**Folding six-rotor crop-spraying drone, 10 litre tank**

**Who needs it and why**
- Regional plant-protection services buy by tender and lend the aircraft to village spray teams.
- The teams reach small, steep or wet plots where a tractor cannot go. They travel by pickup.
- Depots repair the aircraft themselves, so every target below must be checkable on delivery.

**Volume**
- 2,000 a year.

**Flying and spraying**
- Payload: 10 kg of liquid.
- 15 minutes in the air on one battery, in a flight that empties the tank.
- Ready to fly with battery and empty tank: 15.5 kg.
- At least 2 L/min of spray in total, at up to 4 bar.

**Size**
- Stowed: within 1,100 × 1,000 mm and 700 mm high.
- Ready to fly: within a circle of 2.25 m, rotors included.

**Handling**
- One person makes it ready from the stowed state in 5 minutes, without tools.
- Filler opening at least 60 mm, usable with the battery in place.
- A damaged arm can be exchanged with hand tools.

**Loads and surroundings**
- A level landing with a full tank at three times the aircraft's weight, without lasting damage.
- Stands on a 15° slope with the tank full or empty.
- Spray mist, dust and washing down with a garden hose after each day.

**Must work with**
- The services' existing battery packs: 44.4 V, 16 Ah, 320 A, 196 × 148 × 66 mm, 4.2 kg. They are changed at the field's edge after every flight.

---

**Rotors first, because they set everything else**

The payload and the mass target add up to 25.5 kg, or 250 N. The battery is given: 16 Ah at 44.4 V. Fifteen minutes therefore allows an average of 64 A, and that makes me want large, slow rotors.

I take propellers 612 mm across. Rotors of 460 mm would need about a third more power for the same lift, and the pack would be flat in under 12 minutes. With the rotor axes 702 mm from the centre, neighbours also stand 702 mm apart and the tips clear each other by 90 mm. The swept circle is 1,404 + 612 = 2,016 mm, inside the 2.25 m.

Each rotor should give about 45 N at 4,000 rpm and 108 N at 6,200 rpm, since thrust goes with the square of speed. The rotor needs 1.3 N m for the first and 3.1 N m for the second. A direct-drive outrunner with a 62 × 15 mm stator and 180 rpm per volt gives 1.3 N m at 25 A and at most 2.9 N m at 55 A in its windings, so there is no gearing to keep clean. That ends the thrust at about 100 N; I still reckon the arms with 108 N. The shaft runs in two sealed 10 × 22 × 6 mm bearings, 22 mm between centres.

**Packing two metres into one**

Fixed propellers can't be stowed. Even with the rotor axes folded onto a circle of 874 mm, they would need 874 + 612 = 1,486 mm. So each blade swings on its own pivot, 26 mm from the rotor axis. Spin throws the blades out, and for transport they lie back along the arm in a foam holder.

The arms could fold down. The nozzles hang 266 mm below the arms, and with a fold 334 mm from the centre they would swing in to about 70 mm from it, where the pump and the tank outlet hang. I fold sideways instead, by 113° about a vertical pivot, so that the six arms form a ring round the hub. Each tube snaps into a clip on the next arm's hinge. The price is that the ring interlocks: an arm can be straightened only after the pod beside its hinge has been swung away.

**The joint that carries the thrust**

At the 108 N that I reckon with, the fold sees 108 N × 0.368 m = 40 N m. A side latch on the end faces would be quicker. But those faces are only 31 mm high, and 0.1 mm of wear there would let the rotor move by 374/31 × 0.1 = 1.2 mm.

So the fixed half reaches out as a half-round tongue with a 60 mm bed for the outer half. Both carry parts of one coarse thread, and a sleeve screws over the pair. Acting at the ends of the bed, 40 N m becomes about 660 N. The sleeve closes on an 8° cone with 3 mm of travel to spare, which takes up 0.4 mm of wear on the radius. All three are PA6-GF30 mouldings. The sleeve's thread is turned afterwards.

The outer arm is a 30 × 27 mm carbon tube. Where it leaves the joint it carries 108 × 0.298 = 32 N m on a section modulus of 912 mm³, or 35 MPa. The inner arm is an eight-sided 6063-T6 extrusion, 36 × 40 mm, whose flats keep the rotor upright. Its worst section is at the outermost hub bolt, where the holes cut the lands: 59 N m on roughly 1,050 mm³ gives about 56 MPa, against a yield of at least 170 MPa. The holes' edges see two to three times that stress, so their fatigue life has to be worked out before release.

**A hub that closes on its arms**

A one-piece hub would need six side cores pulling 110 mm in six directions. I split it on the plane of the arms instead, and 18 M4 bolts draw the ribbed PA6-GF30 halves together. Spacers inside the hollow arms, 39.8 mm long, take the bolts' squeeze. Foam gaskets 1 mm thick fill the 0.7 mm seam. The well in the middle holds the distribution board, with the flight controller on a plate above it and an ASA canopy over both.

**Liquid, battery and balance**

The liquid is the largest load, and it goes away in flight, so it belongs near the middle. The tank hangs between four leaning legs. Its nose carries the middle of the filler 19 mm past the hub's front edge: a 72 mm opening, reached with the battery in place. The battery lies on the tank, 65 mm behind the centre, against the weight in the nose. I estimate that the centre of mass moves from 6 mm ahead with a full tank to 11 mm behind with an empty one. The pack slides in from behind under two straps.

The tank is rotation moulded in HDPE, which suits this volume and a shape with shoulders, neck and blind pockets. Its fixings sit in inserts melted into those pockets, so no screw pierces the wall.

Legs and skids are 20 × 1 mm 6061-T6 tube. My estimated full aircraft weighs 268 N, so a landing at three times that puts 201 N on each leg. At the socket's mouth the lever is 133 mm: 27 N m on 270 mm³, or 99 MPa. The skid carries 201 N × 164 mm = 33 N m, or 122 MPa. The tube yields at 240 MPa or more.

**Pods, spray and wires**

At 12,000 pods a year I die cast housing and cover in A380, and machine only the tube's bore, the motor's pilot and the screw holes. The finned cover carries the motor driver. The propeller hub is milled from 7075-T6. The blades are moulded and their eyes reamed: at 6,200 rpm each pulls 2,200 N, which is 21 MPa on the 103 mm² beside its eye.

A bought 5 L/min diaphragm pump under the tank feeds four 0.6 L/min nozzles, 2.4 L/min together. Its bypass opens at 4 bar. The hoses run outside the arms and down inside dry rods to the nozzles.

The power wires run inside the arms, with their slack for the fold in both tubes. Rubber bungs shut both ends of each arm, and five holes drain the well. All six drivers at their limit draw 302 A. The pack gives 320 A and the plug carries 350 A for 30 s. A shorted wire could start a fire, but a fuse that blows too soon would stop a sound rotor. So each motor branch has an 80 A fuse on the board, well above its driver's 50 A, which only a short blows. A test has to show that it opens before the pack's own protection, which would stop all six. The battery plug is the only isolator, and the pilot disarms by radio. So that no rotor can start on someone at the filler, the controller also holds back the throttle signals on the ground until an arming key is in its socket, beside the lamp on the hub's front. The key comes out before anyone fills the tank or changes the battery. Whoever puts it back stands between the front rotors, so they stay still until the pilot then arms afresh by radio. In flight the controller ignores the key, or a loose contact would stop all six.

**Assembly and repair**

The inner arms with their hinge bases go between the hub's halves first, then sockets, legs and skids. The tank comes up between the legs with pump and tray on it; its brackets are screwed to it and then pinched on the legs. The outer arms follow with their motors and drivers built in and the power plugs soldered on, and their leads are drawn into the well. Rods, nozzles, propellers and hoses come after the canopy is closed, and the battery last.

To exchange an outer arm, the depot takes off the canopy and the controller plate, unplugs the leads, takes out the bung, parts the hose on a spray arm and removes the pivot bolt and its sleeve. Hex keys and a nut spanner do it. Both power wires pass the hub bolts' spacers on one side, where the 8 mm thick plug fits the 11.8 mm gap. With a wire on either side, the plug would have to be unsoldered before they could be drawn out.

**Against the brief**

- Payload 10 kg: not shown yet. Six rotors give about 600 N at peak against 268 N. At rated torque they give only 270 N, so a full hover has no continuous reserve. An overheated motor could drop the aircraft, so it needs more rated torque, set by a heat test; that adds mass.
- Empty mass 15.5 kg: missed. I estimate 17.3 kg; pods, hub and stainless fasteners hold most of the excess. The 1.8 kg, and what stronger motors and larger rotors add, is more than these can lose, so the rest of the airframe must get lighter too. A new estimate has to show that this is enough, and the cooling of lighter pod castings has to be tested.
- 15 minutes: missed with a reserve, and still to be tested. About 80 A full and 45 A empty average 62.5 A, which takes 15.6 of the 16 Ah. Keeping a fifth in reserve leaves about 12 minutes. The average must fall to 12.8 Ah / 0.25 h = 51 A, by lower mass and larger rotors; their stowing has to be worked out.
- Spray: 2.4 L/min by rating, against 2; the pump's bypass limits it to 4 bar. The nozzles' rating names no pressure, so their maker has to confirm the flow at 4 bar.
- Stowed size: met, about 970 × 870 mm with all arms clipped, and 595 mm high, within 1,100 × 1,000 × 700 mm.
- Open size: met, 2,016 mm of the 2,250 allowed.
- Ready in 5 minutes: no tools needed, but the time is to be tested. Each sleeve takes 7.5 turns off and 7.5 on, 90 turns in all.
- Filler: met, 72 mm against 60. It is filled from the front, as the hub's edge and the pump's plug hang over its rear part.
- Existing battery packs: met for size. The tray and straps take the 196 × 148 × 66 mm pack, which slides out to the rear. Whether its socket takes my plug is still to be asked of the services; if not, the plug must change.
- Arm exchange with hand tools: met. Hex keys and a nut spanner do it, as the leads come out with their plugs on. For an inner arm the 18 hub bolts come out too, and the hub's upper half is lifted off.
- Hard landing: met by calculation for legs and skids, with 99 and 122 MPa against 240 MPa; sockets, clamps and pads are to be tested.
- 15° slope: met. Even with the centre of mass as high as the arms, 488 mm, it tips only beyond 24°.
- Mist and washing: to be tested, above all at the hub's seam and the pods.
- 2,000 a year: the processes suit it; not costed.
- Checkable on delivery: sizes, mass, spray, flight time and slope are, with tape, scales, jug, clock and ramp. For the hard landing a drop test has to be worked out.

**Overweight, and with motors at their limit**

The model that follows has neither the stronger motors and larger rotors nor the lighter airframe yet. The motors, the inner arms' fatigue life and the test of the fuses hold up its release, and so do the two missed targets.

design.py (build123d, millimetres) builds the pieces and their assembly, and ends with product, the parts list, where each made piece names the folder of its shop programs. Its other words: bodies: what moves as one, the first standing still; joins: how the copies of a body hold; joints: a tree, each at 0 in the pose drawn; stops: copies that meet at the end of a range; followers: pushed along until they touch; cables: drawn only; order: each copy with the way it comes from, and how far; show: about six seconds of the product at work; slings: cloth or cord fast to two bodies; limbs: a latch, tab or flap that bends as part of its piece; carries: the load of its use; yearly: how many are made in a year; spec: the ratings, loads, sizes and flows of such a product; drives: what moves each axis; tools: tool points with their payload; balances: it walks, flies, swims or balances; tolerances: datums, sizes and fits that matter, by piece. Part 1 of 4:

FILE: design.py
"""Folding six-rotor crop sprayer with a 10 litre tank, in its transport pose."""

import functools
from math import atan2, cos, degrees, radians, sin, sqrt, tan

from build123d import *


DRAFT = 0.6
SLOPE = tan(radians(DRAFT))
CAST_DRAFT = 2
SHUT_DRAFT = 3.5  # of a moulding's edges at which the mould's halves shut on each other
RIB_FILLET, WALL_FILLET, HOLE_FILLET = 0.7, 1, 0.4  # the inside corners of mouldings: at ribs, between walls and in blind holes

# Layout
ARM_Z = 488
ARMS = [30 + 60 * k for k in range(6)]
ROTOR_R = 702
PIVOT_R, PIVOT_Y = 334, 29
FOLD = 113
FOLDS = [FOLD, FOLD, FOLD, 107, FOLD, FOLD]
SPRAY_ARMS = [0, 1, 4, 5]
MAST_ARM, MAST_R = 4, 228

# Hub; heights from the arm axes
HUB_R, HUB_FACE, HUB_END, HUB_NOTCH = 176, 35, (177, 28), (64, 143)
HUB_TOP, HUB_KNEE, HUB_BOTTOM, HUB_CHAMFER = 28, -29, -45, 9
HUB_WALL, RIB, WEB = 2, 1.4, 3.5
SEAM, SEAM_GASKET_T = 0.7, 1  # the halves close on the arms and squeeze a foam gasket by 30%
VENTS, VENT_PITCH, VENT_FROM = 5, 7, 165  # slots in the bevel under each arm
WELL_R = 59
BAYS = [62, 85, 107, 130, 153, 180]  # cross ribs along each arm socket
DECK_END = 158
HUB_BOLTS, HUB_BOLT_Z = [85, 119, 153], 23.5
SPACER_D, SPACER_WALL, SPACER_L = 6, 0.8, 39.8  # carry the bolts' squeeze through the hollow arms
CANOPY_SCREW_R, CANOPY_POST_Z = 165, 33
PLATE_POSTS, PLATE_Z = [(35 * i, 60.6 * j) for i in (1, -1) for j in (1, -1)], 34
BOARD_POSTS, BOARD_Z, BOARD_T, BOARD_R = [(23 * i, 40 * j) for i in (1, -1) for j in (1, -1)], -36, 2, 53
LEAD_HOLE, PUMP_LEAD_X, PUMP_HOLE, SIGNAL_HOLE = 42, 57, 15, 10  # each hole passes its lead's plug
DRAINS, DRAIN_R, DRAIN_D = [60, 120, 180, 240, 300], 61, 4  # in the corners of the well's floor
FOOT_INSERT_D, FOOT_INSERT_L = 5.6, 8  # hole and length of a standard M4 heat-set insert, 6.3 over its knurl
CAMERA_SCREWS, CAMERA_LEAD, LAMP_LEAD = [(11, 6), (-11, 6)], (0, 16), (0, 16)  # y and z in the end walls
KEY_LEAD, KEY_HOLE = (22.5, 16), 7  # the arming socket's, beside the lamp
ANTENNA_LEAD = (-28, 19)  # y and z in the face of the mast's arm
COLLAR_D, COLLAR_L, COLLAR_RIBS = 54, 14, 40

# Canopy
CANOPY_RIM, CANOPY_TOP, CANOPY_WALL, CANOPY_ARCH = 29.25, 72, 2, 470
SEAL_T, SEAL_W = 2, 5
CANOPY_SLOT = (4.6, 3.4)  # the screws' slots point at the centre: they centre the canopy, and take up the scatter of its shrinkage

# Inner arm
ARM_W, ARM_H, ARM_TOP_FLAT, ARM_SIDE_FLAT = 36, 40, 14, 16
ARM_WALL, LAND_T, LAND_W, BORE_CORNER = 1.1, 3.2, 5, 0.8  # four lands inside take the screws
ARM_FROM, ARM_TO, ARM_CORNER = 66, 324, 2.5
ARM_DRAIN_R = 200

# Wires, over their insulation
LEAD_D, FEED_D, PHASE_D, SIGNAL_D, THIN_D, BRAID_D = 10.5, 4, 3.5, 3, 2.4, 10  # 4, 12 and 14 AWG, a throttle lead, 20 AWG, the sleeve at a hinge
ARM_WIRES = [((11.5, 7.5), FEED_D), ((6, 7.5), FEED_D), ((-9, -2.5), SIGNAL_D)]  # y and z beside the spacers; both power wires pass on one side, so that their plug can follow them
POD_WIRES = [((3.5, -1.5), FEED_D), ((-3.5, -1.5), FEED_D), ((0, -6), SIGNAL_D)]
BUNG_T, BUNG_SQUEEZE = 4, 0.3  # a rubber bung shuts each end of an arm and grips its wires; a knife slits it to its holes at assembly

# Hinge; lengths from the pivot
SOCKET_FROM, SOCKET_WALL, SOCKET_SCREWS, SCREW_PAD = -64, 3.3, [-49, -17], 1.5
SEAT_W, SEAT_PLAY, SOCKET_PLAY = 8, 0.02, 0.2  # four seats without draft bear on the arm over the socket's length
THROAT_D, THROAT_FLARE = 24, 1  # the wires' way through both halves, narrower than the tube so that they never touch its end
STOP_X, FLANGE_X, FLANGE_Y = -6, 8, -24
FORK_Z, LUG_Z = 20, 27
BARREL_D, BUSH_D, BUSH_WALL = 12, 7, 0.9  # a sleeve from washer to washer takes the pivot bolt's squeeze
PIVOT_BORE = BUSH_D + 0.1
ROOT_D, TONGUE_D, TONGUE_END, TONGUE_Y, ROOT_END = 35, 41, 54, 6, 70
BED_R = ROOT_D / 2 + 0.65  # at the tongue's tip
THREAD_D, THREAD_PITCH, THREAD_FROM, THREAD_TURNS = 44, 6, 12, 3
SLEEVE_X, SLEEVE_L, SLEEVE_D, SLEEVE_RIBS = 11, 52, 51, 30
SLEEVE_TRAVEL = 45
CONE_X, CONE_R, CONE_ANGLE, ROOT_LAND = 48, 20.28, 8, 17.95  # the lock's cone, and the land that it presses into the tongue
GROOVE_R, GROOVE_TIP, FLANK, SLEEVE_RELIEF = THREAD_D / 2 + 0.25, 1.5, 20, (19, 29)  # the sleeve's thread
SLEEVE_CHAMFER = 1.8  # to the thread's root at both ends, so that it runs out in no feather edge
CLIP_PIVOT, CLIP_EYE_Z, CLIP_T, CLIP_H, CLIP_MOUTH = (1, -39), 18, 16, 44, 26
JAW_L, JAW_T, JAW_Y = 16, 3, 11.4  # slits behind the tube let the jaws spring 2 each, at 1.6% strain; they let go at about 28 N
TUBE_D, TUBE_WALL, TUBE_FROM = 30, 1.5, -3
TUBE_PIN_X, TUBE_PIN_D = 39, 4  # a cross pin under the sleeve clocks the tube and backs up its bond

# Pod; from the rotor axis and the arm axis
POD_R, POD_TOP, POD_BOTTOM, POD_WALL = 38, 10, -18, 1.8
NOSE_X, NOSE_W = 48, 46
CLAMP_FROM, CLAMP_SEAT, CLAMP_D = -81, -41, 36
PINCH_SCREWS, PINCH_Z, PINCH_W = [-76, -67], -21.5, 13
TUBE_SCREW_X, CLAMP_TOP = -60, 18.8  # the screw's tip stands in the tube and sets the rotor upright
WINDOW_D, WINDOW_Z = 21, -3.5
POD_SEAM, POD_GASKET_T, POD_GASKET_WINDOW = 0.8, 1, (-28, 43, -18.5, 18.5)
COVER_T, FIN_H, FIN_T, FIN_PITCH = 2, 6, 1.7, 4.5
COVER_SCREWS = [(22 * i, 24 * j) for i in (1, -1) for j in (1, -1)]
ROD_SCREWS, ROD_SEAT = [(0, 16), (0, -16)], -29  # blind holes
LENS_W, LENS_H = 38, 9

# Motor
MOTOR_SCREWS, PHASE_HOLE = [(14 * i, 14 * j) for i in (1, -1) for j in (1, -1)], (24, 0)
PHASE_HOLE_D, PHASE_R, PHASE_PLUG_H = 11, 2.6, 18
PHASE_PLUG_ROOM = 0.6  # between the plug's mouth and the socket's shoulder, so that the cover seats on its gasket alone
SPIGOT_D, CARRIER_D, CARRIER_FLANGE, CARRIER_TOP = 27, 68, 4.5, 35
BEARING_D, BEARING_W, SHAFT_D = 22, 6, 10
SEAT_D, JOURNAL_D = BEARING_D - 0.015, SHAFT_D - 0.01  # 6900-2RS C3: the outer rings are pressed in with retaining compound, the shaft slides in
BELL_BORE, BELL_FIT = 11, 0.03
BEARING_Z = [POD_TOP - 3, CARRIER_TOP - BEARING_W]
BEARING_SPAN = BEARING_Z[1] - BEARING_Z[0] - BEARING_W  # between the outer rings' shoulders, and the inner rings' spacer
SEAT_FIT, SHOULDER_PLACE = "JS6", 0.025  # the seats keep their grip on the rings, and the shoulders match the spacer
STATOR_D, STATOR_BORE, STATOR_Z, STATOR_H, SLOTS, POLES = 62, 28, 19, 15, 24, 28
RING_D, RING_Z = 69, 15.5
BELL_D, BELL_RIM, BELL_UNDER, BELL_TOP = 72, 34, 40, 42
BELL_BREAK = 0.3  # of the rim's edges
PILOT_D, PILOT_H = 13, 2

# Propeller
PROP_SCREWS = [(9.5 * i, 5.5 * j) for i in (1, -1) for j in (1, -1)]
BLADE_PIVOT, BLADE_L, BLADE_ROOT_D, BLADE_ROOT_T = 26, 280, 22, 8.8
ROOT_PLATE_T, EYE_D = 6.2, 15  # the root is thick only round its eye, so that it moulds sound; 2200 N at 6200 rpm load its 103 mm2 with 21 MPa
PROP_BAR, PROP_BLOCK, PROP_WINDOW = (73, 22, 7), (29, 22, 3), 9  # length, width, corner
PROP_BAR_T, PROP_CAP_T, WASHER_T = 5.5, 3, 1
# A blade swings on a clamped bush between two nylon shims, and lift presses it against the solid upper one.
# The wave spring under the lower one presses with 24 N at 690 MPa; a stop ring inside it leaves it 0.2 of travel
BLADE_BUSH_D, BLADE_BORE, SHIM_D, STOP_RING_D = 8, 8.05, 20, 14
WAVE_BORE, WAVE_GAP, WAVE_FREE, WAVE_T = 15, 1.2, 1.6, 0.25
PROP_GAP = WAVE_GAP + 2 * WASHER_T + BLADE_ROOT_T
BLADE_Z = BELL_TOP + PROP_BAR_T + WAVE_GAP + WASHER_T + BLADE_ROOT_T / 2
BLADE_STOW = 92
BLADE_LAND = 0.8  # blunt edges
# span, leading edge, trailing edge, pitch angle, thickness, rise
BLADE_ROWS = [(6, 10, -10, 0, 5.4, 0), (22, 13, -14.5, 9, 5.6, 0), (40, 15.5, -25, 16, 4.7, 0.3), (60, 17, -29, 19, 4.2, 0.5), (85, 17, -28, 17.5, 4.1, 1), (115, 16, -26, 14.2, 3.8, 1.6),
              (150, 15, -23, 11.4, 3.5, 2.4), (185, 14, -20, 9.3, 3.1, 3.2), (220, 12.5, -16, 7.8, 2.7, 4.2), (250, 11, -13, 6.8, 2.3, 5), (268, 9, -11, 6.3, 2, 5.6), (BLADE_L, 2, -8, 6, 1.6, 6)]
HOLDER_R, HOLDER_T, HOLDER_W, HOLDER_TOP, HOLDER_BOTTOM = 442, 18, 76, 78, -20

# Landing gear
LEG_D, LEG_WALL, LEG_X, LEG_LEAN = 20, 1, 68, 19
SKID_Y, SKID_L, PAD_D, PAD_L, PAD_END = 271, 530, 32, 76, 5
SKID_Z = PAD_D / 2
LEG_RUN = (ARM_Z + HUB_BOTTOM - SKID_Z) / cos(radians(LEG_LEAN))
LEG_TOP_Y = SKID_Y - LEG_RUN * sin(radians(LEG_LEAN))
LEG_FROM, LEG_SHORT = 10.6, 9
FOOT_SCREWS, FOOT_T, LEG_BOLT_Z = [(21, 6), (-21, 6), (13, 27), (-13, 27)], 4, -30  # along the skid and inward from the leg
TEE_D, TEE_GAP, TEE_EAR, TEE_SEAT, TEE_SCREWS = 26, 0.4, 4.5, 14.5, [(16.5 * i, z) for z in (16.5, 42) for i in (1, -1)]

# Tank
TANK_BLEND = 1.5  # rotation moulded
TANK_WALL, TANK_FLOOR, TANK_BELT, TANK_DECK, TANK_TOP = 3, 160, 224, 306, 335
TANK_PARTING, NOSE_STEP, NOSE_BELT, NOSE_TOP = TANK_BELT + 8, 188, 278, 326  # the widest line steps up round the nose
TANK_STANDOFF, BRACKET_RUN, BRACKET_L, BRACKET_PINCH = 22, 278, 48, [17, 0, -17]
BRACKET_SCREWS = [(14.5, 30), (-14.5, -30)]  # beside the leg, where a driver reaches them
BRACKET_HOLE = 5.5  # takes up the scatter of the tank's shrinkage
BRACKET_EAR_Y, BRACKET_EAR_GAP = -17.5, 7
# The wall closes behind each insert's blind pocket. The rotation mould holds no inserts, so they are melted in afterwards
INSERT_D, INSERT_L, INSERT_PROUD, POCKET_DEPTH = 8, 9.5, 0.5, 10
TANK_LEVELS = [252, 263, 274, 285]  # ticks on the rear wall at 7, 8, 9 and 10 litres; the long one is the fill line
NECK_X, NECK_D, NECK_BORE, NECK_TOP = 196, 90, 72, 354
NECK_PITCH, NECK_CREST, NECK_THREAD_Z = 6, 47.5, 338  # the thread is moulded, on the full wall
NECK_LUGS, NECK_LUG_ANGLE = range(15, 360, 60), 30  # its one turn is broken into six lugs, which strip from the mould more easily than a ring
CAP_D, CAP_H, CAP_WALL, CAP_GASKET_D, CAP_GASKET_T = 106, 21, 2.5, 91.2, 2
VENT_D = 4  # takes a valve that lets air in and no liquid out
CAP_CHAMFER = 2.7  # to the thread's root at both ends, so that it runs out in no feather edge
CAP_BOSS_D, CAP_BOSS_H, TETHER_W, TETHER_T, TETHER_REACH = 22, 5, 12, 1.5, 66
CAP_Z, CAP_BORE, CAP_ROOT, CAP_GROOVE, CAP_RELIEF = NECK_TOP + CAP_GASKET_T - 0.4, 45.4, 47.9, 2, 9  # turned, as the moulds have no unscrewing core
TRAY_X, TRAY_L, TRAY_W, TRAY_T = -65, 192, 170, 2  # the battery lies back against the liquid's weight
TRAY_SCREWS = [(x, 79 * j) for x in (14, -123) for j in (1, -1)]  # beside the battery's way
BATTERY, STRAP_X, STRAP_W, STRAP_T = (196, 148, 66), [-33, 33], 25, 2
CHANNEL_DEPTH, STOP_H = 4, 16  # the deck's channels for the straps, and the ridge that the battery slides up to
PUMP_X, PUMP_Y, OUTLET = 124, -4, (36, 38)
PUMP_SCREWS = [(PUMP_X + 27 * i, PUMP_Y - 6 + 20 * j) for i in (1, -1) for j in (1, -1)]
TRAY_SLOT, PUMP_SLOT = (7.5, 4.5), (6.5, 4.5)  # the screws' slots point at their pattern's middle, and take up the scatter of the tank's shrinkage

# Spray gear
ROD_D, ROD_L, ROD_SUNK, MOUNT_L, MOUNT_T, MOUNT_W = 16, 157, 12, 45, 4.4, 18
HOSE_D, HOSE_BORE, HOSE_BEND = 8, 5, 24
TAIL_Z, TAIL_RISE, TAIL_L = -39, 24, 40  # from its coupling the hose slants into the rod, and runs down inside it to the nozzle's barb
ROD_SLOT, ROD_SLOT_Z, BARB_L = (19, 9.5), -38, 14
HOSE_CLIP_R, HOSE_DROP = 543, 27
NOZZLE_TURNS = [150, 0, -10, 130]
MAST_D, MAST_FROM, MAST_TO = 14, 24, 90


def polar(r, angle):
    return r * cos(radians(angle)), r * sin(radians(angle))


def turn(points, angle):
    c, s = polar(1, angle)
    return [(x * c - y * s, x * s + y * c) for x, y in points]


def rectangle(x0, x1, y0, y1):
    return [(x0, y0), (x1, y0), (x1, y1), (x0, y1)]


def both_sides(half):
    """An outline from its half at y > 0."""
    return half + [(x, -y) for x, y in half[::-1] if y]


def star(points):
    """Each point of a pattern, with the angle of the line from it to the pattern's middle."""
    x0, y0 = (sum(v) / len(points) for v in zip(*points))
    return [((x, y), round(degrees(atan2(y - y0, x - x0))) % 180) for x, y in points]


def inset(points, by):
    """The polygon with every side moved inward."""
    before, after = points[-1:] + points[:-1], points[1:] + points[:1]
    sense = 1 if sum(p[0] * q[1] - p[1] * q[0] for p, q in zip(points, after)) > 0 else -1
    moved = []
    for a, p, b in zip(before, points, after):
        u, v = (Vector(p) - Vector(a)).normalized(), (Vector(b) - Vector(p)).normalized()
        k = sense * by / (1 + u.dot(v))
        moved.append((p[0] - k * (u.Y + v.Y), p[1] + k * (u.X + v.X)))
    return moved


def outline(points, at=Plane.XY, r=0):
    face = Face(Wire.make_polygon(points))
    face = face if face.normal_at().Z > 0 else Face(Wire.make_polygon(points[::-1]))
    return at * (face.fillet_2d(r, face.vertices()) if r else face)


def faceted(points, levels, at=Plane.XY):
    """A polygon carried through levels (height, inset), with flat sides."""
    rings = [[at.from_local_coords((x, y, z)) for x, y in inset(points, by)] for z, by in levels]
    sides = [[a[i - 1], a[i], b[i], b[i - 1]] for a, b in zip(rings, rings[1:]) for i in range(len(points))]
    return Solid(Shell([Face(Wire.make_polygon(f)) for f in (rings[0], *sides, rings[-1])]))


def drafted(points, z0, z1, at=Plane.XY, draft=DRAFT):
    """A prism that has the polygon's size at z0 and narrows toward z1."""
    return faceted(points, [(z0, 0), (z1, abs(z1 - z0) * tan(radians(draft)))], at)


def parted(points, below, above, at=Plane.XY, draft=DRAFT):
    """A prism that narrows both ways from its parting plane."""
    return faceted(points, [(z, abs(z) * tan(radians(draft))) for z in (below, 0, above)], at)


def rod(a, b, d, draft=0):
    """A cylinder from a to b, or a cone that narrows toward b."""
    way = Vector(b) - Vector(a)
    if draft:
        return Solid.make_cone(d / 2, d / 2 - way.length * tan(radians(draft)), way.length, Plane(a, z_dir=way))
    return Solid.make_cylinder(d / 2, way.length, Plane(a, z_dir=way))


def post(xy, z0, z1, d, draft=0):
    return rod((*xy, z0), (*xy, z1), d, draft)


def ring(outside, bore, z0, z1):
    return post((0, 0), z0, z1, outside) - post((0, 0), z0, z1, bore)


def slab(x0, x1, y0, y1, z0, z1):
    return Solid.make_box(x1 - x0, y1 - y0, z1 - z0, Plane((x0, y0, z0)))


def hexagon(flats, xy=(0, 0), angle=0):
    return [(xy[0] + x, xy[1] + y) for x, y in (polar(flats / sqrt(3), angle + 60 * k) for k in range(6))]


def cut(*solids):
    add(list(solids), mode=Mode.SUBTRACT)


def corners(shape, sense=-1, least=55):
    """The edges at which the skin turns by more than the least angle: inside corners, or with sense 1 outside ones."""
    sides = {}
    for face in shape.faces():
        for edge in face.edges():
            sides.setdefault(edge, []).append((face.normal_at(edge @ 0.5), edge % 0.5))
    return ShapeList(edge for edge, ((a, way), *other) in sides.items() for b, _ in other if a.get_angle(b) > least and sense * a.cross(b).dot(way) > 0)


def pocket(room, radius, mouth, axis=Axis.Z):
    """The room of a moulded pocket with its corners rounded, but for those of its open end, which lies at mouth along the axis."""
    room = room.solid()
    return room.fillet(radius, corners(room, 1, 20) - room.edges().filter_by_position(axis, mouth - 0.01, mouth + 0.01))


def arm_section(grow=0.0, ridge=0.0):
    """The inner arm's eight sides in y and z; ridge gives the upright flats draft both ways."""
    w, h, a, b = ARM_W / 2, ARM_H / 2, ARM_TOP_FLAT / 2, ARM_SIDE_FLAT / 2
    points = inset([(w, b), (a, h), (-a, h), (-w, b), (-w, -b), (-a, -h), (a, -h), (w, -b)], -grow)
    return points[:4] + [(-w - grow - ridge, 0)] + points[4:] + [(w + grow + ridge, 0)] if ridge else points


def hub_rim():
    quarter = [HUB_END, *turn([(HUB_R, -HUB_FACE), (HUB_R, HUB_FACE)], 30), HUB_NOTCH, (HUB_FACE, HUB_R)]
    return both_sides(quarter + [(-x, y) for x, y in quarter[::-1]])


def trio(r, centre=(0, 0)):
    return [(centre[0] + x, centre[1] + y) for x, y in (polar(r, a) for a in (0, 120, 240))]


def foot_screws():
    return [(i * (LEG_X + x), j * (LEG_TOP_Y - y)) for i in (1, -1) for j in (1, -1) for x, y in FOOT_SCREWS]


def arm_socket():
    """The room for one inner arm between the hub's halves, and the window at its end for the cables."""
    ridge, mouth = ARM_SIDE_FLAT / 2 * tan(radians(SHUT_DRAFT)), HUB_R + 2
    seat = faceted(arm_section(0, ridge), [(ARM_FROM - 2, 0), (mouth, 0)], Plane.YZ) & parted(rectangle(ARM_FROM - 1, mouth + 9, -30, 30), -30, 30)
    return pocket(seat, RIB_FILLET, mouth, Axis.X) + faceted(arm_section(-2.5, ridge), [(WELL_R - 2, 0), (ARM_FROM + 1, 0)], Plane.YZ)


def hub_well():
    """The central well, round the posts of the board."""
    room = drafted(hexagon(2 * WELL_R + 1.4), HUB_TOP + 0.1, HUB_BOTTOM + HUB_WALL).cut(*(post(xy, HUB_BOTTOM + 1, BOARD_Z, 8.4, DRAFT) for xy in BOARD_POSTS))
    return pocket(room, WALL_FILLET, HUB_TOP + 0.1)


def blind_hole(xy, mouth, floor, d, draft=0):
    return pocket(post(xy, mouth, floor, d, draft), HOLE_FILLET, mouth)


def hub_cells():
    """The pockets between the ribs: those along one arm, those of a side sector and those of an end sector."""
    floor, half = HUB_BOTTOM + HUB_WALL, RIB / 2
    room = faceted(hub_rim(), [(floor, HUB_CHAMFER + HUB_WALL - 1), (HUB_KNEE + 1, HUB_WALL + 0.6), (HUB_TOP + 1, HUB_WALL)])
    tube = faceted(arm_section(HUB_WALL, 0.15), [(WELL_R, 0), (HUB_R, 0)], Plane.YZ)
    bosses = [post((x, 0), 15, HUB_TOP + 1, 12, DRAFT) for x in HUB_BOLTS] + [post((x, 0), -15, HUB_BOTTOM - 1, 12.6, DRAFT) for x in HUB_BOLTS]
    bosses.append(post((CANOPY_SCREW_R, 0), 15, CANOPY_POST_Z, 9.4, DRAFT))
    lanes = [-HUB_FACE, -HUB_FACE / 2, 0, HUB_FACE / 2, HUB_FACE]
    grid = [inset(rectangle(x0, min(x1, HUB_R - HUB_WALL + half), y0, y1), half) for x0, x1 in zip(BAYS, BAYS[1:]) for y0, y1 in zip(lanes, lanes[1:])]
    middle = grid[-3:-1]  # from below, these two end in the row of slots
    under = [cell for cell in grid if cell not in middle] + [[(min(x, VENT_FROM - half), y) for x, y in cell] for cell in middle]
    under += [inset(rectangle(VENT_FROM, HUB_R - HUB_WALL + half, y, y + VENT_PITCH), half) for y in (VENT_PITCH * (k - VENTS / 2) for k in range(VENTS))]
    arm = [pocket(drafted(cell, z0, z1).cut(tube, *bosses), RIB_FILLET, z0) for cells, z0, z1 in ((grid, HUB_TOP + 0.1, WEB / 2), (under, HUB_BOTTOM - 0.1, -WEB / 2)) for cell in cells]

    def wedge(x0, x1):
        return turn([(x0, -HUB_FACE), (x0, -x0 * tan(radians(30))), (x1, -x1 * tan(radians(30))), (x1, -HUB_FACE)], 30)

    kite = both_sides([wedge(BAYS[2], 0)[1][:1] + (0,), wedge(BAYS[2], 0)[0], (74.5, 2.6)])
    wedges = [wedge(BAYS[2], BAYS[3]), wedge(BAYS[3], BAYS[-1])]
    fan = [kite, *wedges, *([(x, -y) for x, y in w] for w in wedges)]
    posts = [post(xy, HUB_BOTTOM, HUB_BOTTOM + FOOT_INSERT_L + 3, 11, DRAFT) for xy in foot_screws()]
    side = [pocket((drafted(turn(inset(cell, half), 60), HUB_TOP + 0.1, floor - 1) & room).cut(*posts), RIB_FILLET, HUB_TOP + 0.1) for cell in fan]
    under_deck = drafted(rectangle(0, DECK_END, -80, 80), HUB_BOTTOM - 1, HUB_TOP)
    end = [pocket(drafted(inset(cell, half), HUB_BOTTOM - 0.1, HUB_TOP - HUB_WALL) & under_deck, RIB_FILLET, HUB_BOTTOM - 0.1) for cell in fan]
    strips = [rectangle(DECK_END + 0.3, 180, -18, 18), *([(DECK_END + 0.3, 18 * j), (180, 18 * j), (180, 63.5 * j), (DECK_END + 0.3, 51 * j)] for j in (1, -1))]
    end += [pocket(drafted(inset(cell, half), HUB_TOP + 0.1, floor - 1) & room, RIB_FILLET, HUB_TOP + 0.1) for cell in strips]
    return arm, side, end


def hub_top_drillings():
    """Cable and screw holes through the outer wall: place, way, diameter, depth."""
    (x, y), = turn([(HUB_R, ANTENNA_LEAD[0])], ARMS[MAST_ARM])
    return [((HUB_END[0], *LAMP_LEAD), (-1, 0, 0), SIGNAL_HOLE, 5), ((HUB_END[0], *KEY_LEAD), (-1, 0, 0), KEY_HOLE, 5), ((-HUB_END[0], *CAMERA_LEAD), (1, 0, 0), SIGNAL_HOLE, 5),
            *(((-HUB_END[0], *yz), (1, 0, 0), 3.4, 5) for yz in CAMERA_SCREWS), ((x, y, ANTENNA_LEAD[1]), (*polar(-1, ARMS[MAST_ARM]), 0), SIGNAL_HOLE, 6)]


def hub_bottom_drillings():
    return [((0, 0, HUB_BOTTOM), (0, 0, 1), LEAD_HOLE, 4), ((PUMP_LEAD_X, 0, HUB_BOTTOM), (0, 0, 1), PUMP_HOLE, 4)]


def drill(holes):
    cut(*(rod(Vector(at) - Vector(way) * 0.5, Vector(at) + Vector(way) * depth, d) for at, way, d, depth in holes))


@functools.cache
def hub_body():
    """The ribbed hub, before it is parted on the plane of the arms' axes."""
    arm, side, end = hub_cells()
    with BuildPart() as hub:
        add(faceted(hub_rim(), [(HUB_BOTTOM, HUB_CHAMFER), (HUB_KNEE, 0.32), (0, 0), (HUB_TOP, 0.32)]))
        with PolarLocations(0, 2):  # ridges on the lower bevel at both ends
            add([drafted(rectangle(HUB_END[0] - 9, HUB_END[0] - 0.8, y - 1.2, y + 1.2), HUB_KNEE - 0.4, HUB_BOTTOM + 3) & faceted(hub_rim(), [(HUB_BOTTOM, HUB_CHAMFER - 3), (HUB_KNEE, -2.7)]) for y in range(-24, 25, 8)])
        fillet(corners(hub.part), RIB_FILLET)
        with PolarLocations(0, 6, ARMS[0]):
            cut(*arm, arm_socket())
        with PolarLocations(0, 2):
            cut(*side, *(mirror_y(s) for s in side), *end)
        cut(hub_well())
    return hub.part


def hub_half(side):
    return hub_body().split(Plane.XY.offset(side * SEAM / 2), Keep.TOP if side > 0 else Keep.BOTTOM)


# The hub is two halves that the arm bolts draw onto the arms, as the moulds have no slanting side cores
def make_hub_top(drilled=True):
    screws = [polar(CANOPY_SCREW_R, a) for a in ARMS]
    bolts = [polar(x, a) for a in ARMS for x in HUB_BOLTS]
    with BuildPart() as top:
        add(hub_half(1))
        add([post(xy, SEAM / 2, PLATE_Z, 8.8, DRAFT) for xy in PLATE_POSTS])
        fillet(corners(top.part), RIB_FILLET)
        add([post(xy, HUB_TOP - 1, CANOPY_POST_Z, 9, DRAFT) for xy in screws])
        cut(*(blind_hole(xy, CANOPY_POST_Z, CANOPY_POST_Z - 8, 4) for xy in screws), *(post(xy, PLATE_Z, PLATE_Z - 7, 4) + post(xy, 0, PLATE_Z - 7, 4.9, DRAFT) for xy in PLATE_POSTS))
        cut(*(blind_hole(xy, HUB_TOP + 0.1, HUB_BOLT_Z, 8, DRAFT) for xy in bolts), *(post(xy, HUB_BOLT_Z, 10, 4.5) for xy in bolts))
        if drilled:
            drill(hub_top_drillings())
    return top.part


def make_hub_bottom(drilled=True):
    with BuildPart() as bottom:
        add(hub_half(-1))
        with PolarLocations(0, 6, ARMS[0]):
            cut(*(post((x, 0), -10, -HUB_BOLT_Z, 4.5) + drafted(hexagon(7.6, (x, 0)), HUB_BOTTOM - 0.1, -HUB_BOLT_Z) for x in HUB_BOLTS))
        cut(*(blind_hole(xy, BOARD_Z, BOARD_Z - 6.8, 4) for xy in BOARD_POSTS), *(blind_hole(xy, HUB_BOTTOM, HUB_BOTTOM + FOOT_INSERT_L + 1.2, FOOT_INSERT_D) for xy in foot_screws()))
        cut(*(post(polar(DRAIN_R, a), HUB_BOTTOM, HUB_BOTTOM + HUB_WALL, DRAIN_D) for a in DRAINS))
        if drilled:
            drill(hub_bottom_drillings())
    return bottom.part


def seam_outlines(rim):
    """Outline and window of the gasket of one sector, along +x from the well's wall to the given corners of the rim, and from arm to arm."""
    well = WELL_R + 0.5
    flank = turn([(HUB_R, -HUB_FACE), (HUB_R, -ARM_W / 2), (well, -ARM_W / 2)], 30)
    return [*rim, *flank, (well / cos(radians(30)), 0), *((x, -y) for x, y in flank[::-1])], both_sides([(DECK_END - 8, 48), (77, 6)])


END_RIM, SIDE_RIM = [(HUB_END[0], -HUB_END[1]), HUB_END], turn([HUB_NOTCH], -60)


def seam_gasket(rim):
    edge, window = seam_outlines(rim)
    with BuildPart() as gasket:
        extrude(outline(edge), SEAM_GASKET_T)
        extrude(outline(window), SEAM_GASKET_T, mode=Mode.SUBTRACT)
    return gasket.part


def make_end_gasket():
    return seam_gasket(END_RIM)


def make_side_gasket():
    return seam_gasket(SIDE_RIM)


def mirror_y(shape):
    return shape.mirror(Plane.XZ)


def canopy_roof():
    """Three tiers: a low faceted base, two shoulders and an arched spine."""
    base = faceted(hexagon(372), [(0, -8), (36, -8), (47, 62), (52, 150)])
    half = [(-150, 84, 36), (-30, 128, 40), (10, 112, 42), (156, 88, 36), (-140, 76, 42), (-32, 116, 51), (8, 100, 55), (140, 78, 42), (-70, 55, 59), (45, 55, 60), (-168, 50, 36), (168, 50, 36)]
    with BuildPart() as shoulders:
        ConvexPolyhedron([(x, j * y, z) for x, y, z in half for j in (1, -1)] + [(x, j * 60, 10) for x in (-100, 100) for j in (1, -1)])
    plan = both_sides([(190, 40), (20, 68), (-40, 70), (-190, 52)])
    spine = faceted(plan, [(20, -8), (37, -8), (80, 26)]) & rod((0, -100, CANOPY_TOP - CANOPY_ARCH), (0, 100, CANOPY_TOP - CANOPY_ARCH), 2 * CANOPY_ARCH)
    return base + shoulders.part + spine


def make_canopy():
    roof, screws = canopy_roof(), [polar(CANOPY_SCREW_R, a) for a in ARMS]
    room = roof.moved(Pos(0, 0, -CANOPY_WALL - 0.2)) & drafted(inset(hub_rim(), CANOPY_WALL - 0.85), CANOPY_RIM - 1, CANOPY_TOP, draft=3)
    with BuildPart() as canopy:
        add(roof & drafted(inset(hub_rim(), -0.8), CANOPY_RIM, CANOPY_TOP + 1, draft=3))
        cut(pocket(room, WALL_FILLET, CANOPY_RIM - 1))
        add([post(xy, 46, CANOPY_POST_Z, 12, 2) & roof.moved(Pos(0, 0, -1)) for xy in screws])
        cut(*(blind_hole(xy, 46, CANOPY_POST_Z + CANOPY_WALL, 8.4, 2) for xy in screws))
        with BuildSketch(Plane.XY.offset(CANOPY_POST_Z)):
            with PolarLocations(CANOPY_SCREW_R, 6, ARMS[0]):
                SlotOverall(*CANOPY_SLOT)
        extrude(amount=CANOPY_WALL, mode=Mode.SUBTRACT)
    return canopy.part


def make_canopy_seal():
    with BuildPart() as seal:
        extrude(outline(inset(hub_rim(), -0.4)), SEAL_T)
        extrude(outline(inset(hub_rim(), SEAL_W - 0.4)), SEAL_T, mode=Mode.SUBTRACT)
    return seal.part


def make_root_collar():
    with BuildPart() as collar:
        revolve(outline([(0, 0), (0, COLLAR_D / 2), (COLLAR_L - 2, COLLAR_D / 2), (COLLAR_L, COLLAR_D / 2 - 2), (COLLAR_L, 0)]), Axis.X)
        with BuildSketch(Plane.YZ.offset(1.5)):
            with PolarLocations(COLLAR_D / 2, COLLAR_RIBS):
                Rectangle(1.6, 1.8)
        extrude(amount=COLLAR_L, mode=Mode.SUBTRACT)
        extrude(outline(arm_section(-0.1), Plane.YZ), COLLAR_L, mode=Mode.SUBTRACT)
    return collar.part


def socket_holes(x0=0):
    """The eight screws between a hinge base and its inner arm: place on the arm's face, and way in."""
    return [((x0 + x - 4 * abs(j) - 5 * (j > 0 and x == SOCKET_SCREWS[1]), ARM_W / 2 * j, ARM_H / 2 * k), (0, -j, -k)) for x in SOCKET_SCREWS for j, k in ((0, 1), (1, 0), (0, -1), (-1, 0))]


def arm_bore():
    w, h, rise = ARM_W / 2 - ARM_WALL, ARM_H / 2 - ARM_WALL, LAND_T - ARM_WALL
    quarter = [(w - rise, LAND_W / 2), (w, LAND_W / 2 + 1.5), *arm_section(-ARM_WALL)[:2], (LAND_W / 2 + 1.5, h), (LAND_W / 2, h - rise)]
    return both_sides(quarter + [(-x, y) for x, y in quarter[::-1]])


ARM_DRAIN = ((ARM_DRAIN_R, 0, -ARM_H / 2), (0, 0, 1), 3, LAND_T + 1)


def make_inner_arm():
    with BuildPart() as arm:
        extrude(outline(arm_section(), Plane.YZ.offset(ARM_FROM), ARM_CORNER), ARM_TO - ARM_FROM)
        extrude(outline(arm_bore(), Plane.YZ.offset(ARM_FROM), BORE_CORNER), ARM_TO - ARM_FROM, mode=Mode.SUBTRACT)
        drill([((x, 0, ARM_H / 2), (0, 0, -1), SPACER_D + 0.2, ARM_H + 1) for x in HUB_BOLTS] + [(at, way, 3, LAND_T + 1) for at, way in socket_holes(PIVOT_R)] + [ARM_DRAIN])
    return arm.part


# Each bung is slit from its edge to its holes, so that it goes over wires that have their plugs; the slits are left off
def make_arm_bung():
    with BuildPart() as bung:
        with BuildSketch():
            add(outline(inset(arm_bore(), -BUNG_SQUEEZE)))
            for place, d in ARM_WIRES:
                with Locations(place):
                    Circle(d / 2, mode=Mode.SUBTRACT)
        extrude(amount=BUNG_T)
    return bung.part


TUBE_BUNG_D = TUBE_D - 2 * TUBE_WALL + 2 * BUNG_SQUEEZE


def make_tube_bung():
    with BuildPart() as bung:
        with BuildSketch():
            Circle(TUBE_BUNG_D / 2)
            for place, d in POD_WIRES:
                with Locations(place):
                    Circle(d / 2, mode=Mode.SUBTRACT)
        extrude(amount=BUNG_T)
    return bung.part


def thread_ridges(start, sweep, root):
    """The coarse right-hand thread over part of the round, from the angle start (0 is +y, 90 is +z)."""
    crest, foot = 0.6, 0.6 + (THREAD_D / 2 - root) * tan(radians(FLANK))
    tooth = outline([(root, -foot), (THREAD_D / 2, -crest), (THREAD_D / 2, crest), (root, foot)], Plane.XZ)
    ridge = Solid.sweep(tooth, Edge.make_helix(THREAD_PITCH, THREAD_PITCH * sweep / 360, root), is_frenet=True)
    return [Plane.YZ * Pos(0, 0, THREAD_FROM + THREAD_PITCH * (k + (start % 360 - 180) / 360)) * Rot(0, 0, start) * ridge for k in range(THREAD_TURNS)]


def cone_radius(x):
    return CONE_R - (x - CONE_X) * tan(radians(CONE_ANGLE))


def turned(profile):
    """A solid about the x axis from places along it and radii."""
    return Solid.revolve(outline([(profile[0][0], 0), *profile, (profile[-1][0], 0)]), 360, Axis.X)


def hinge_rooms():
    """What the two side cores of a hinge base form: the inner arm's socket, whose four seats end in the arm's stops, and the tongue's bed with the fork."""
    seat = ARM_TO - PIVOT_R
    end = seat + RIB_FILLET + 0.1
    socket = pocket(faceted(arm_section(SOCKET_PLAY), [(SOCKET_FROM - 1, -(end - SOCKET_FROM) * SLOPE * 0.85), (end, 0)], Plane.YZ), RIB_FILLET, SOCKET_FROM - 1, Axis.X)
    for angle, size in zip((0, 90, 180, 270), (ARM_W, ARM_H) * 2):
        face = size / 2 + SEAT_PLAY
        profile = [(end + 1, 0), (seat, 0), (seat, face), (SOCKET_FROM + 2, face), (SOCKET_FROM - 1, face + 1), (end + 1, face + 1)]
        socket -= faceted(profile, [(-SEAT_W / 2, 0), (SEAT_W / 2, 0)]).rotate(Axis.X, angle)
    with BuildPart() as bed:
        with BuildSketch(Plane.YZ.offset(TONGUE_END + 1)):
            SlotCenterPoint((10, 0), (0, 0), 2 * BED_R)
        extrude(amount=STOP_X - TONGUE_END - 1, taper=DRAFT * 0.85)
    fork = drafted(rectangle(TONGUE_Y + 2, 45, -FORK_Z - 0.3, FORK_Z + 0.3), FLANGE_X + 1, STOP_X, Plane.YZ)
    flare = turned([(STOP_X - THROAT_FLARE, THROAT_D / 2), (STOP_X, THROAT_D / 2 + THROAT_FLARE), (STOP_X + 1, THROAT_D / 2 + THROAT_FLARE)])
    return socket + rod((seat, 0, 0), (STOP_X - THROAT_FLARE, 0, 0), THROAT_D), pocket(bed.part, WALL_FILLET, TONGUE_END + 1, Axis.X) + pocket(fork, WALL_FILLET, FLANGE_X + 1, Axis.X) + flare


def hinge_base_drillings():
    sides = [(Vector(at) - Vector(way) * (SOCKET_WALL + SCREW_PAD), way, 3.4, SOCKET_WALL + SCREW_PAD + 0.5) for at, way in socket_holes()]
    return sides + [((0, PIVOT_Y, LUG_Z), (0, 0, -1), PIVOT_BORE, 2 * LUG_Z + 1), ((*CLIP_PIVOT, CLIP_EYE_Z), (0, 0, -1), 4.2, 2 * CLIP_EYE_Z + 1)]


def make_hinge_base(drilled=True):
    lug = [(-FLANGE_X, FLANGE_Y), (FLANGE_X, FLANGE_Y), (FLANGE_X, 34), (4, 38), (-17, 38), (-21, 34), (-21, 23), (-FLANGE_X, 4)]
    cheek = both_sides([(40, LUG_Z), (-7, LUG_Z), (FLANGE_Y - 1, 12)])
    fan = [([(-18.8, 30), (-9, 30), (-9, 35.8), (-16.2, 35.8), (-18.8, 33.2)], 1.2), ([(-18.8, 28), (-18.8, 23.5), (-16.3, 19.8), (-9, 22.8), (-9, 28)], 1.2),
           ([(-15.2, 17.8), (-9.5, 10), (-4.3, 22)], 12.5), ([(-7.8, 8), (-5.8, 5), (-1, 5), (-1, 21.5), (-2.5, 21.5)], 1.2), ([(1, 5), (5.8, 5), (5.8, 23), (1, 21.5)], 1.2),
           (rectangle(-5.8, 5.8, -8, 3), 1.2), (rectangle(-5.8, 5.8, -21.8, -10), 1.2)]  # each pocket, and how near it may come to the parting
    socket = faceted(arm_section(SOCKET_WALL, 0.15), [(SOCKET_FROM, -1), (SOCKET_FROM + 3, -1), (SOCKET_FROM + 5, 0), (STOP_X - 1, 0)], Plane.YZ)
    keep = [socket.moved(Pos(-1.5, 0, 0)), rod((TONGUE_END + 1, 0, 0), (STOP_X - 2.4, 0, 0), 2 * (BED_R + 2.45), DRAFT * 0.85), parted(rectangle(STOP_X - 2.9, FLANGE_X + 2, TONGUE_Y - 2, 45), -FORK_Z - 2.8, FORK_Z + 2.8)]
    with BuildPart() as base:
        add(parted(lug, -LUG_Z - 1, LUG_Z + 1) & faceted(cheek, [(-30, 0), (30, 0)], Plane.YZ))
        add(socket)
        split(bisect_by=Plane.XY)
        fillet(corners(base.part, least=45), RIB_FILLET)
        mirror(about=Plane.XY)
        add(turned([(FLANGE_X - 1, TONGUE_D / 2), (CONE_X, CONE_R), (TONGUE_END, cone_radius(TONGUE_END))]) & parted(rectangle(0, TONGUE_END, -30, TONGUE_Y), -30, 30))
        add([post(CLIP_PIVOT, 0, CLIP_EYE_Z * k, 10, DRAFT) for k in (1, -1)])
        add(parted(rectangle(CLIP_PIVOT[0] - 2.1, CLIP_PIVOT[0] + 2.1, CLIP_PIVOT[1], FLANGE_Y + 1), -CLIP_EYE_Z, CLIP_EYE_Z))
        fillet(corners(base.part), WALL_FILLET)
        add(thread_ridges(78, 204, TONGUE_D / 2 - 0.6))
        add([post((-33, 0), ARM_H / 2 * k, (ARM_H / 2 + 4.6) * k, 13, 3) for k in (1, -1)])
        add([rod(Vector(at) - Vector(way) * 2, Vector(at) - Vector(way) * (SOCKET_WALL + SCREW_PAD), 8, 10) for at, way in socket_holes()])  # the screws' tips end flush inside the arm
        pockets = [pocket(drafted(cell, LUG_Z + 0.1, floor).cut(*keep), RIB_FILLET, LUG_Z + 0.1) for cell, floor in fan]
        cut(*pockets, *(room.mirror(Plane.XY) for room in pockets))
        cut(*hinge_rooms())
        if drilled:
            drill(hinge_base_drillings())
        else:
            cut(*(post(xy, z * k, 0, d, DRAFT) for xy, z, d in (((0, PIVOT_Y), LUG_Z, BUSH_D - 0.5), (CLIP_PIVOT, CLIP_EYE_Z, 3.8)) for k in (1, -1)))
    return base.part


def hinge_arm_cores():
    """The tube's bore with its lead-in, and the flare of the throat."""
    lip, r = STOP_X + THROAT_FLARE, TUBE_D / 2 - 0.2
    bore = [(lip, THROAT_D / 2), (TUBE_FROM, THROAT_D / 2), (TUBE_FROM, r - (ROOT_END - TUBE_FROM) * SLOPE * 0.85), (ROOT_END - 1.5, r), (ROOT_END, r + 0.8), (ROOT_END + 1, r + 0.8)]
    return turned(bore), turned([(STOP_X - 1, THROAT_D / 2 + THROAT_FLARE), (STOP_X, THROAT_D / 2 + THROAT_FLARE), (lip, THROAT_D / 2)])


TUBE_PIN = ((TUBE_PIN_X, ROOT_D / 2, 0), (0, -1, 0), TUBE_PIN_D - 0.05, ROOT_D + 1)


def make_hinge_arm(drilled=True):
    r, ear = ROOT_D / 2, FORK_Z - 0.1
    with BuildPart() as arm:
        revolve(outline([(STOP_X, 0), (STOP_X, r - 1.8), (STOP_X + 3, r), (CONE_X - 3, r), (CONE_X - 1, ROOT_LAND), (TONGUE_END, ROOT_LAND), (TONGUE_END + 1, r), (ROOT_END - 1, r), (ROOT_END, r - 1), (ROOT_END, 0)]), Axis.X)
        add(turned([(CONE_X - 2, r - 1), (CONE_X, CONE_R), (TONGUE_END, cone_radius(TONGUE_END)), (TONGUE_END + 0.8, r - 1)]) & parted(rectangle(CONE_X - 5, ROOT_END, TONGUE_Y + 2, 30), -30, 30))
        add([post((0, PIVOT_Y), 0, ear * k, BARREL_D - 0.6, DRAFT) for k in (1, -1)])
        add([parted(rectangle(x0, x0 + 3, 8, PIVOT_Y - 1), -14, 14) for x0 in (-5.2, 2.2)])
        add(thread_ridges(-48, 96, r - 0.6))
        cut(*hinge_arm_cores())
        if drilled:
            cut(rod((TUBE_FROM, 0, 0), (ROOT_END, 0, 0), TUBE_D + 0.1), rod((TUBE_FROM, 0, 0), (STOP_X, 0, 0), TUBE_D + 0.1, 59), post((0, PIVOT_Y), -ear, ear, PIVOT_BORE))
            drill([TUBE_PIN])
        else:
            cut(*(post((0, PIVOT_Y), ear * k, 0, BUSH_D - 0.5, DRAFT) for k in (1, -1)))
    return arm.part


def helical_groove(section, pitch, start, turns):
    """Whole right-hand turns about z of a section in radius and height, the first from the height start on +x."""
    once = Solid.sweep(outline(section, Plane.XZ), Edge.make_helix(pitch, pitch, section[0][0]), is_frenet=True)
    return [Pos(0, 0, start + pitch * k) * once for k in range(turns)]


def sleeve_bore():
    """Radii along the sleeve. Its cone closes on tongue and hinge arm together, with 3 mm of travel left to take up play and wear."""
    cone = [(x - SLEEVE_X, cone_radius(x) + 0.03) for x in (CONE_X - 2, TONGUE_END + 4)]
    return [(0, GROOVE_R + 0.15), (GROOVE_R - TONGUE_D / 2 - 0.25, TONGUE_D / 2 + 0.4), *cone, (cone[1][0] + 1, ROOT_D / 2 + 0.45), (SLEEVE_L, ROOT_D / 2 + 0.3)]


SLEEVE_THREAD_X = THREAD_FROM - SLEEVE_X - THREAD_PITCH / 2


def make_lock_sleeve(threaded=True):
    r = SLEEVE_D / 2
    with BuildPart() as sleeve:
        revolve(outline(sleeve_bore() + [(SLEEVE_L, 21), (46, 22.8), (36, r - 1.5), (31, r - 0.4), (0, r)]), Axis.X)
        flute = faceted(rectangle(r - 1.1, r + 2, -1.3, 1.3), [(3, 0.15), (38, -0.25)], Plane.YZ)
        cut(*(flute.rotate(Axis.X, 360 / SLEEVE_RIBS * k) for k in range(SLEEVE_RIBS)))
        if threaded:
            tip, foot = GROOVE_TIP / 2, GROOVE_TIP / 2 + 2 * tan(radians(FLANK))
            (near, far), root = SLEEVE_RELIEF, GROOVE_R + 0.05
            cut(rod((near, 0, 0), (far, 0, 0), 2 * root), rod((near, 0, 0), (near - SLEEVE_CHAMFER, 0, 0), 2 * root, 45))
            for once in helical_groove([(GROOVE_R - 2, -foot), (GROOVE_R, -tip), (GROOVE_R, tip), (GROOVE_R - 2, foot)], THREAD_PITCH, SLEEVE_THREAD_X, 4):
                cut(Plane.YZ * once)
    return sleeve.part


def clip_reach():
    """From a clip's pivot square to the axis of the neighbour's folded tube: distance and direction."""
    (x, y), = turn([(PIVOT_R + PIVOT_Y * sin(radians(FOLD)), PIVOT_Y - PIVOT_Y * cos(radians(FOLD)))], -60)
    way = FOLD - 150
    return (x - PIVOT_R - CLIP_PIVOT[0]) * cos(radians(way)) + (y - CLIP_PIVOT[1]) * sin(radians(way)), way


def make_stow_clip(drilled=True):
    """Lies in x and y with its pivot along y; the jaws open toward +x."""
    c, h, t, fork, jaw = clip_reach()[0], CLIP_H / 2, CLIP_T / 2, CLIP_EYE_Z + 0.01, TUBE_D / 2 + JAW_T
    plan = both_sides([(c + 18.5, 17.6), (c + 17, 20.8), (c + 3, JAW_Y + JAW_T), (c - JAW_L - 4, JAW_Y + JAW_T), (13, h), (-5, h)])
    mouth = both_sides([(c + 20, 18.6), (c + 8.5, CLIP_MOUTH / 2), (c, CLIP_MOUTH / 2)])
    cells = [inset(rectangle(x0, x1, y0, y1), 0.7) for x0, x1 in ((8.5, 20), (20, 29), (29, c - JAW_L - 2)) for y0, y1 in ((-24, -5), (-5, 5), (5, 24))]
    slits = [rectangle(c - JAW_L, c - 5, j * (JAW_Y - 1.6), j * JAW_Y) for j in (1, -1)]
    with BuildPart() as clip:
        add(parted(plan, -t, t))
        add([post((c, 0), 0, t * k, 2 * jaw, DRAFT) for k in (1, -1)])
        for k in (1, -1):
            cut(post((c, 0), t * k, 0, TUBE_D + 2 * t * SLOPE + 0.02, DRAFT), *(faceted(gap, [(0, 0), (t * k, -t * SLOPE)]) for gap in (mouth, rectangle(-8, 7, -fork, fork), *slits)))
            inside = drafted(inset(both_sides([*plan[2:5], (6, h)]), 2.2), t * k, 1.3 * k)
            cut(*(s for cell in cells for s in (drafted(cell, t * k, 0) & inside).solids() if s.volume > 20))
        if drilled:
            cut(rod((0, -h, 0), (0, h, 0), 4.2))
    return clip.part


def pod_plan(z0, z1, less=0.0):
    """The pod's round body with its nose, from z0, narrowing toward z1."""
    return post((0, 0), z0, z1, 2 * (POD_R - less), CAST_DRAFT) + drafted(inset(rectangle(10, NOSE_X, -NOSE_W / 2, NOSE_W / 2), less), z0, z1, draft=CAST_DRAFT)


POD_RIM = -POD_BOTTOM * tan(radians(CAST_DRAFT))


def nose_slope(lower=0.0):
    return faceted([(POD_R + 0.5, POD_TOP + 0.5 - lower), (NOSE_X + 1, 3.5 - lower), (NOSE_X + 1, POD_TOP + 1)], [(-30, 0), (30, 0)], Plane.XZ)

def pod_room():
    return pod_plan(POD_BOTTOM, POD_TOP - 3, POD_RIM + POD_WALL).cut(nose_slope(3), *(post(xy, POD_TOP, POD_BOTTOM, 9, CAST_DRAFT) for xy in COVER_SCREWS))


def pod_core():
    lead_in = rod((CLAMP_FROM - 1, 0, 0), (CLAMP_FROM + 2.5, 0, 0), TUBE_D + 2.4, 30)
    return rod((CLAMP_FROM - 1, 0, 0), (CLAMP_SEAT, 0, 0), TUBE_D - 0.5, 1) + lead_in + rod((CLAMP_SEAT, 0, WINDOW_Z), (-30, 0, WINDOW_Z), WINDOW_D - 2, 3)


def phase_plug_shape(grow=0.0):
    """The three-cornered body of an MT60 plug, which keys it."""
    return [(PHASE_HOLE[0] + x, PHASE_HOLE[1] + y) for a in (0, 120, 240) for x, y in turn([(7 + grow, -2.4 - grow / 2), (7 + grow, 2.4 + grow / 2)], a)]


def make_pod_housing(machined=True):
    r, lean = CLAMP_D / 2, tan(radians(CAST_DRAFT))
    with BuildPart() as housing:
        add([pod_plan(0, POD_TOP), pod_plan(0, POD_BOTTOM)])
        cut(nose_slope())
        add(rod((CLAMP_FROM, 0, 0), (-BELL_D / 2, 0, 0), CLAMP_D) & parted(rectangle(CLAMP_FROM - 2, -BELL_D / 2 - 0.5, -30, 30), -30, 30, draft=CAST_DRAFT))
        add(rod((-BELL_D / 2 - 3, 0, 0), (-29, 0, 0), CLAMP_D) & slab(-50, 0, -30, 30, -30, POD_TOP - 1))
        add(drafted(rectangle(CLAMP_FROM + 1, -BELL_D / 2 - 1.5, -5, 5), 14, CLAMP_TOP, draft=10))
        add([parted(rectangle(x - 1.1, x + 1.1, -r - 3, r + 3), -11, 7, draft=CAST_DRAFT) for x in (-62 + FIN_PITCH * k for k in range(5))])
        for x in (-48.5, -44):  # the last two ribs run on over the clamp
            add(rod((x - 2, 0, 0), (x + 2, 0, 0), CLAMP_D + 3.6) & drafted(rectangle(x - 1.1, x + 1.1, -30, 30), 0, 30, draft=1))
        add(drafted(rectangle(CLAMP_FROM, PINCH_SCREWS[1] + 5, -PINCH_W / 2 - 0.2, PINCH_W / 2 + 0.2), -14, PINCH_Z - 4.5, draft=1))
        cut(pod_room(), pod_core(), post((0, 0), POD_TOP, POD_TOP - 4, SPIGOT_D - 0.5, 3), drafted(phase_plug_shape(0.4), POD_TOP, POD_TOP - 4, draft=3))
        cut(drafted(rectangle(CLAMP_FROM - 2, -48, -1.5, 1.5), PINCH_Z - 5, -13, draft=CAST_DRAFT))
        cut(drafted(rectangle(NOSE_X - 8, NOSE_X + 3, -LENS_W / 2 - 0.4, LENS_W / 2 + 0.4), POD_BOTTOM, POD_BOTTOM + LENS_H + 0.1, draft=CAST_DRAFT))
        if machined:
            cut(rod((CLAMP_FROM - 1, 0, 0), (CLAMP_SEAT, 0, 0), TUBE_D + 0.05), post((0, 0), POD_TOP, POD_TOP - 4, SPIGOT_D + 0.05))
            drill([(xy + (POD_TOP,), (0, 0, -1), 3.4, 4) for xy in MOTOR_SCREWS] + [(xy + (POD_BOTTOM,), (0, 0, 1), 3, 9) for xy in COVER_SCREWS] + [((TUBE_SCREW_X, 0, CLAMP_TOP), (0, 0, -1), 3, 5)])
            drill([((x, -PINCH_W / 2 - 0.2, PINCH_Z), (0, 1, 0), d, depth) for x in PINCH_SCREWS for d, depth in ((3.4, PINCH_W / 2), (3, PINCH_W + 1))])
    return housing.part


def make_pod_cover(machined=True):
    under = POD_BOTTOM - COVER_T
    with BuildPart() as cover:
        add(pod_plan(POD_BOTTOM, under, POD_RIM))
        for x in (FIN_PITCH * k for k in range(-7, 11)):
            reach = 20.5 if x > 30 else 19 if 16 < abs(x) < 28 else sqrt((POD_R - 1.5) ** 2 - (abs(x) + 1) ** 2)
            add(drafted(rectangle(x - FIN_T / 2, x + FIN_T / 2, -reach, reach), under, under - FIN_H, draft=CAST_DRAFT))
        add([drafted(rectangle(x - MOUNT_W / 2, x + MOUNT_W / 2, y - 3.4, y + 3.4), under, ROD_SEAT, draft=CAST_DRAFT) for x, y in ROD_SCREWS])
        cut(*(post(xy, POD_BOTTOM, under, 3.7, 3) for xy in COVER_SCREWS))
        if machined:
            drill([(xy + (ROD_SEAT,), (0, 0, 1), 3, 9) for xy in ROD_SCREWS])
    return cover.part


def make_pod_gasket():
    with BuildPart() as gasket:
        with BuildSketch():
            Circle(POD_R - POD_RIM)
            add(outline(inset(rectangle(10, NOSE_X, -NOSE_W / 2, NOSE_W / 2), POD_RIM)))
            add(outline(rectangle(*POD_GASKET_WINDOW), r=2), mode=Mode.SUBTRACT)
            with Locations(*COVER_SCREWS):
                Circle(1.7, mode=Mode.SUBTRACT)
        extrude(amount=POD_GASKET_T)
    return gasket.part


def make_lens():
    plan = rectangle(-LENS_W / 2, LENS_W / 2, POD_BOTTOM, POD_BOTTOM + LENS_H)
    with BuildPart() as lens:
        add(faceted(plan, [(NOSE_X - 4, 0), (NOSE_X + 1, 0.06), (NOSE_X + 2.5, 1.2)], Plane.YZ))
        cut(pocket(drafted(inset(plan, 1.5), NOSE_X - 4, NOSE_X + 0.8, Plane.YZ, 2), RIB_FILLET, NOSE_X - 4, Axis.X))
    return lens.part


def carrier_profile():
    """Radius and height round the outside, from the spigot up."""
    flange, seat = POD_TOP + CARRIER_FLANGE, STATOR_BORE / 2 - 0.02
    return [(SPIGOT_D / 2 - 0.5, BEARING_Z[0]), (SPIGOT_D / 2, BEARING_Z[0] + 0.5), (SPIGOT_D / 2, POD_TOP), (CARRIER_D / 2, POD_TOP), (CARRIER_D / 2, flange), (seat + 1.5, flange),
            (seat + 1.5, STATOR_Z), (seat, STATOR_Z), (seat, CARRIER_TOP - 0.5), (seat - 0.5, CARRIER_TOP)]


def make_stator_carrier():
    r, low, high = SEAT_D / 2, BEARING_Z[0] + BEARING_W, BEARING_Z[1]
    bore = [(r + 0.3, CARRIER_TOP), (r, CARRIER_TOP - 0.3), (r, high), (r - 1, high), (r - 1, low), (r, low), (r, BEARING_Z[0] + 0.3), (r + 0.3, BEARING_Z[0])]
    with BuildPart() as carrier:
        revolve(outline(carrier_profile() + bore, Plane.XZ), Axis.Z)
        drill([(xy + (POD_TOP,), (0, 0, 1), 3, CARRIER_FLANGE + 0.5) for xy in MOTOR_SCREWS] + [(PHASE_HOLE + (POD_TOP,), (0, 0, 1), PHASE_HOLE_D, CARRIER_FLANGE + 0.5)])
    return carrier.part


BELL_BOSS_R, BELL_BOSS_Z, BELL_NOSE_R = 15, CARRIER_TOP + 1, 6.8


def make_bell():
    r, bore = BELL_D / 2, BELL_BORE / 2
    with BuildPart() as bell:
        revolve(outline([(bore, CARRIER_TOP), (BELL_NOSE_R, CARRIER_TOP), (BELL_NOSE_R, BELL_BOSS_Z), (BELL_BOSS_R, BELL_BOSS_Z), (BELL_BOSS_R, BELL_UNDER), (RING_D / 2 + 0.02, BELL_UNDER),
                         (RING_D / 2 + 0.02, BELL_RIM), (r, BELL_RIM), (r, BELL_TOP - 1), (r - 1, BELL_TOP), (bore + 0.3, BELL_TOP), (bore, BELL_TOP - 0.3)], Plane.XZ), Axis.Z)
        chamfer(bell.edges().group_by(Axis.Z)[0], BELL_BREAK)
        drill([(xy + (BELL_TOP,), (0, 0, -1), 3, BELL_TOP - BELL_BOSS_Z + 0.5) for xy in PROP_SCREWS])
    return bell.part


# The shaft ends short of the lower ring, so that its end screw clamps both inner rings, their spacer and the bell against its head
SHAFT_END, SHAFT_STEP, SHAFT_HOLE = BEARING_Z[0] + 0.4, CARRIER_TOP + 0.4, 11


def shaft_profile(stock=0.0):
    """Radius and height from the lower end to the head: the journal, then the bell's seat."""
    r, seat = JOURNAL_D / 2 + stock, (BELL_BORE + BELL_FIT) / 2 + stock
    return [(r - 0.5, SHAFT_END), (r, SHAFT_END + 0.5), (r, SHAFT_STEP), (seat - 0.3, SHAFT_STEP), (seat, SHAFT_STEP + 0.6), (seat, BELL_TOP), (PILOT_D / 2 - 0.02, BELL_TOP)]


def make_motor_shaft():
    head, top = PILOT_D / 2 - 0.02, BELL_TOP + PILOT_H
    with BuildPart() as shaft:
        revolve(outline([(0, SHAFT_END), *shaft_profile(), (head, top - 0.4), (head - 0.4, top), (0, top)], Plane.XZ), Axis.Z)
        drill([((0, 0, SHAFT_END), (0, 0, 1), 4, SHAFT_HOLE)])
    return shaft.part


PROP_WINDOW_HOLE = ((0, PROP_BLOCK[1] / 2, PROP_BAR_T + PROP_GAP / 2), (0, -1, 0), PROP_WINDOW, PROP_BLOCK[1] + 4)
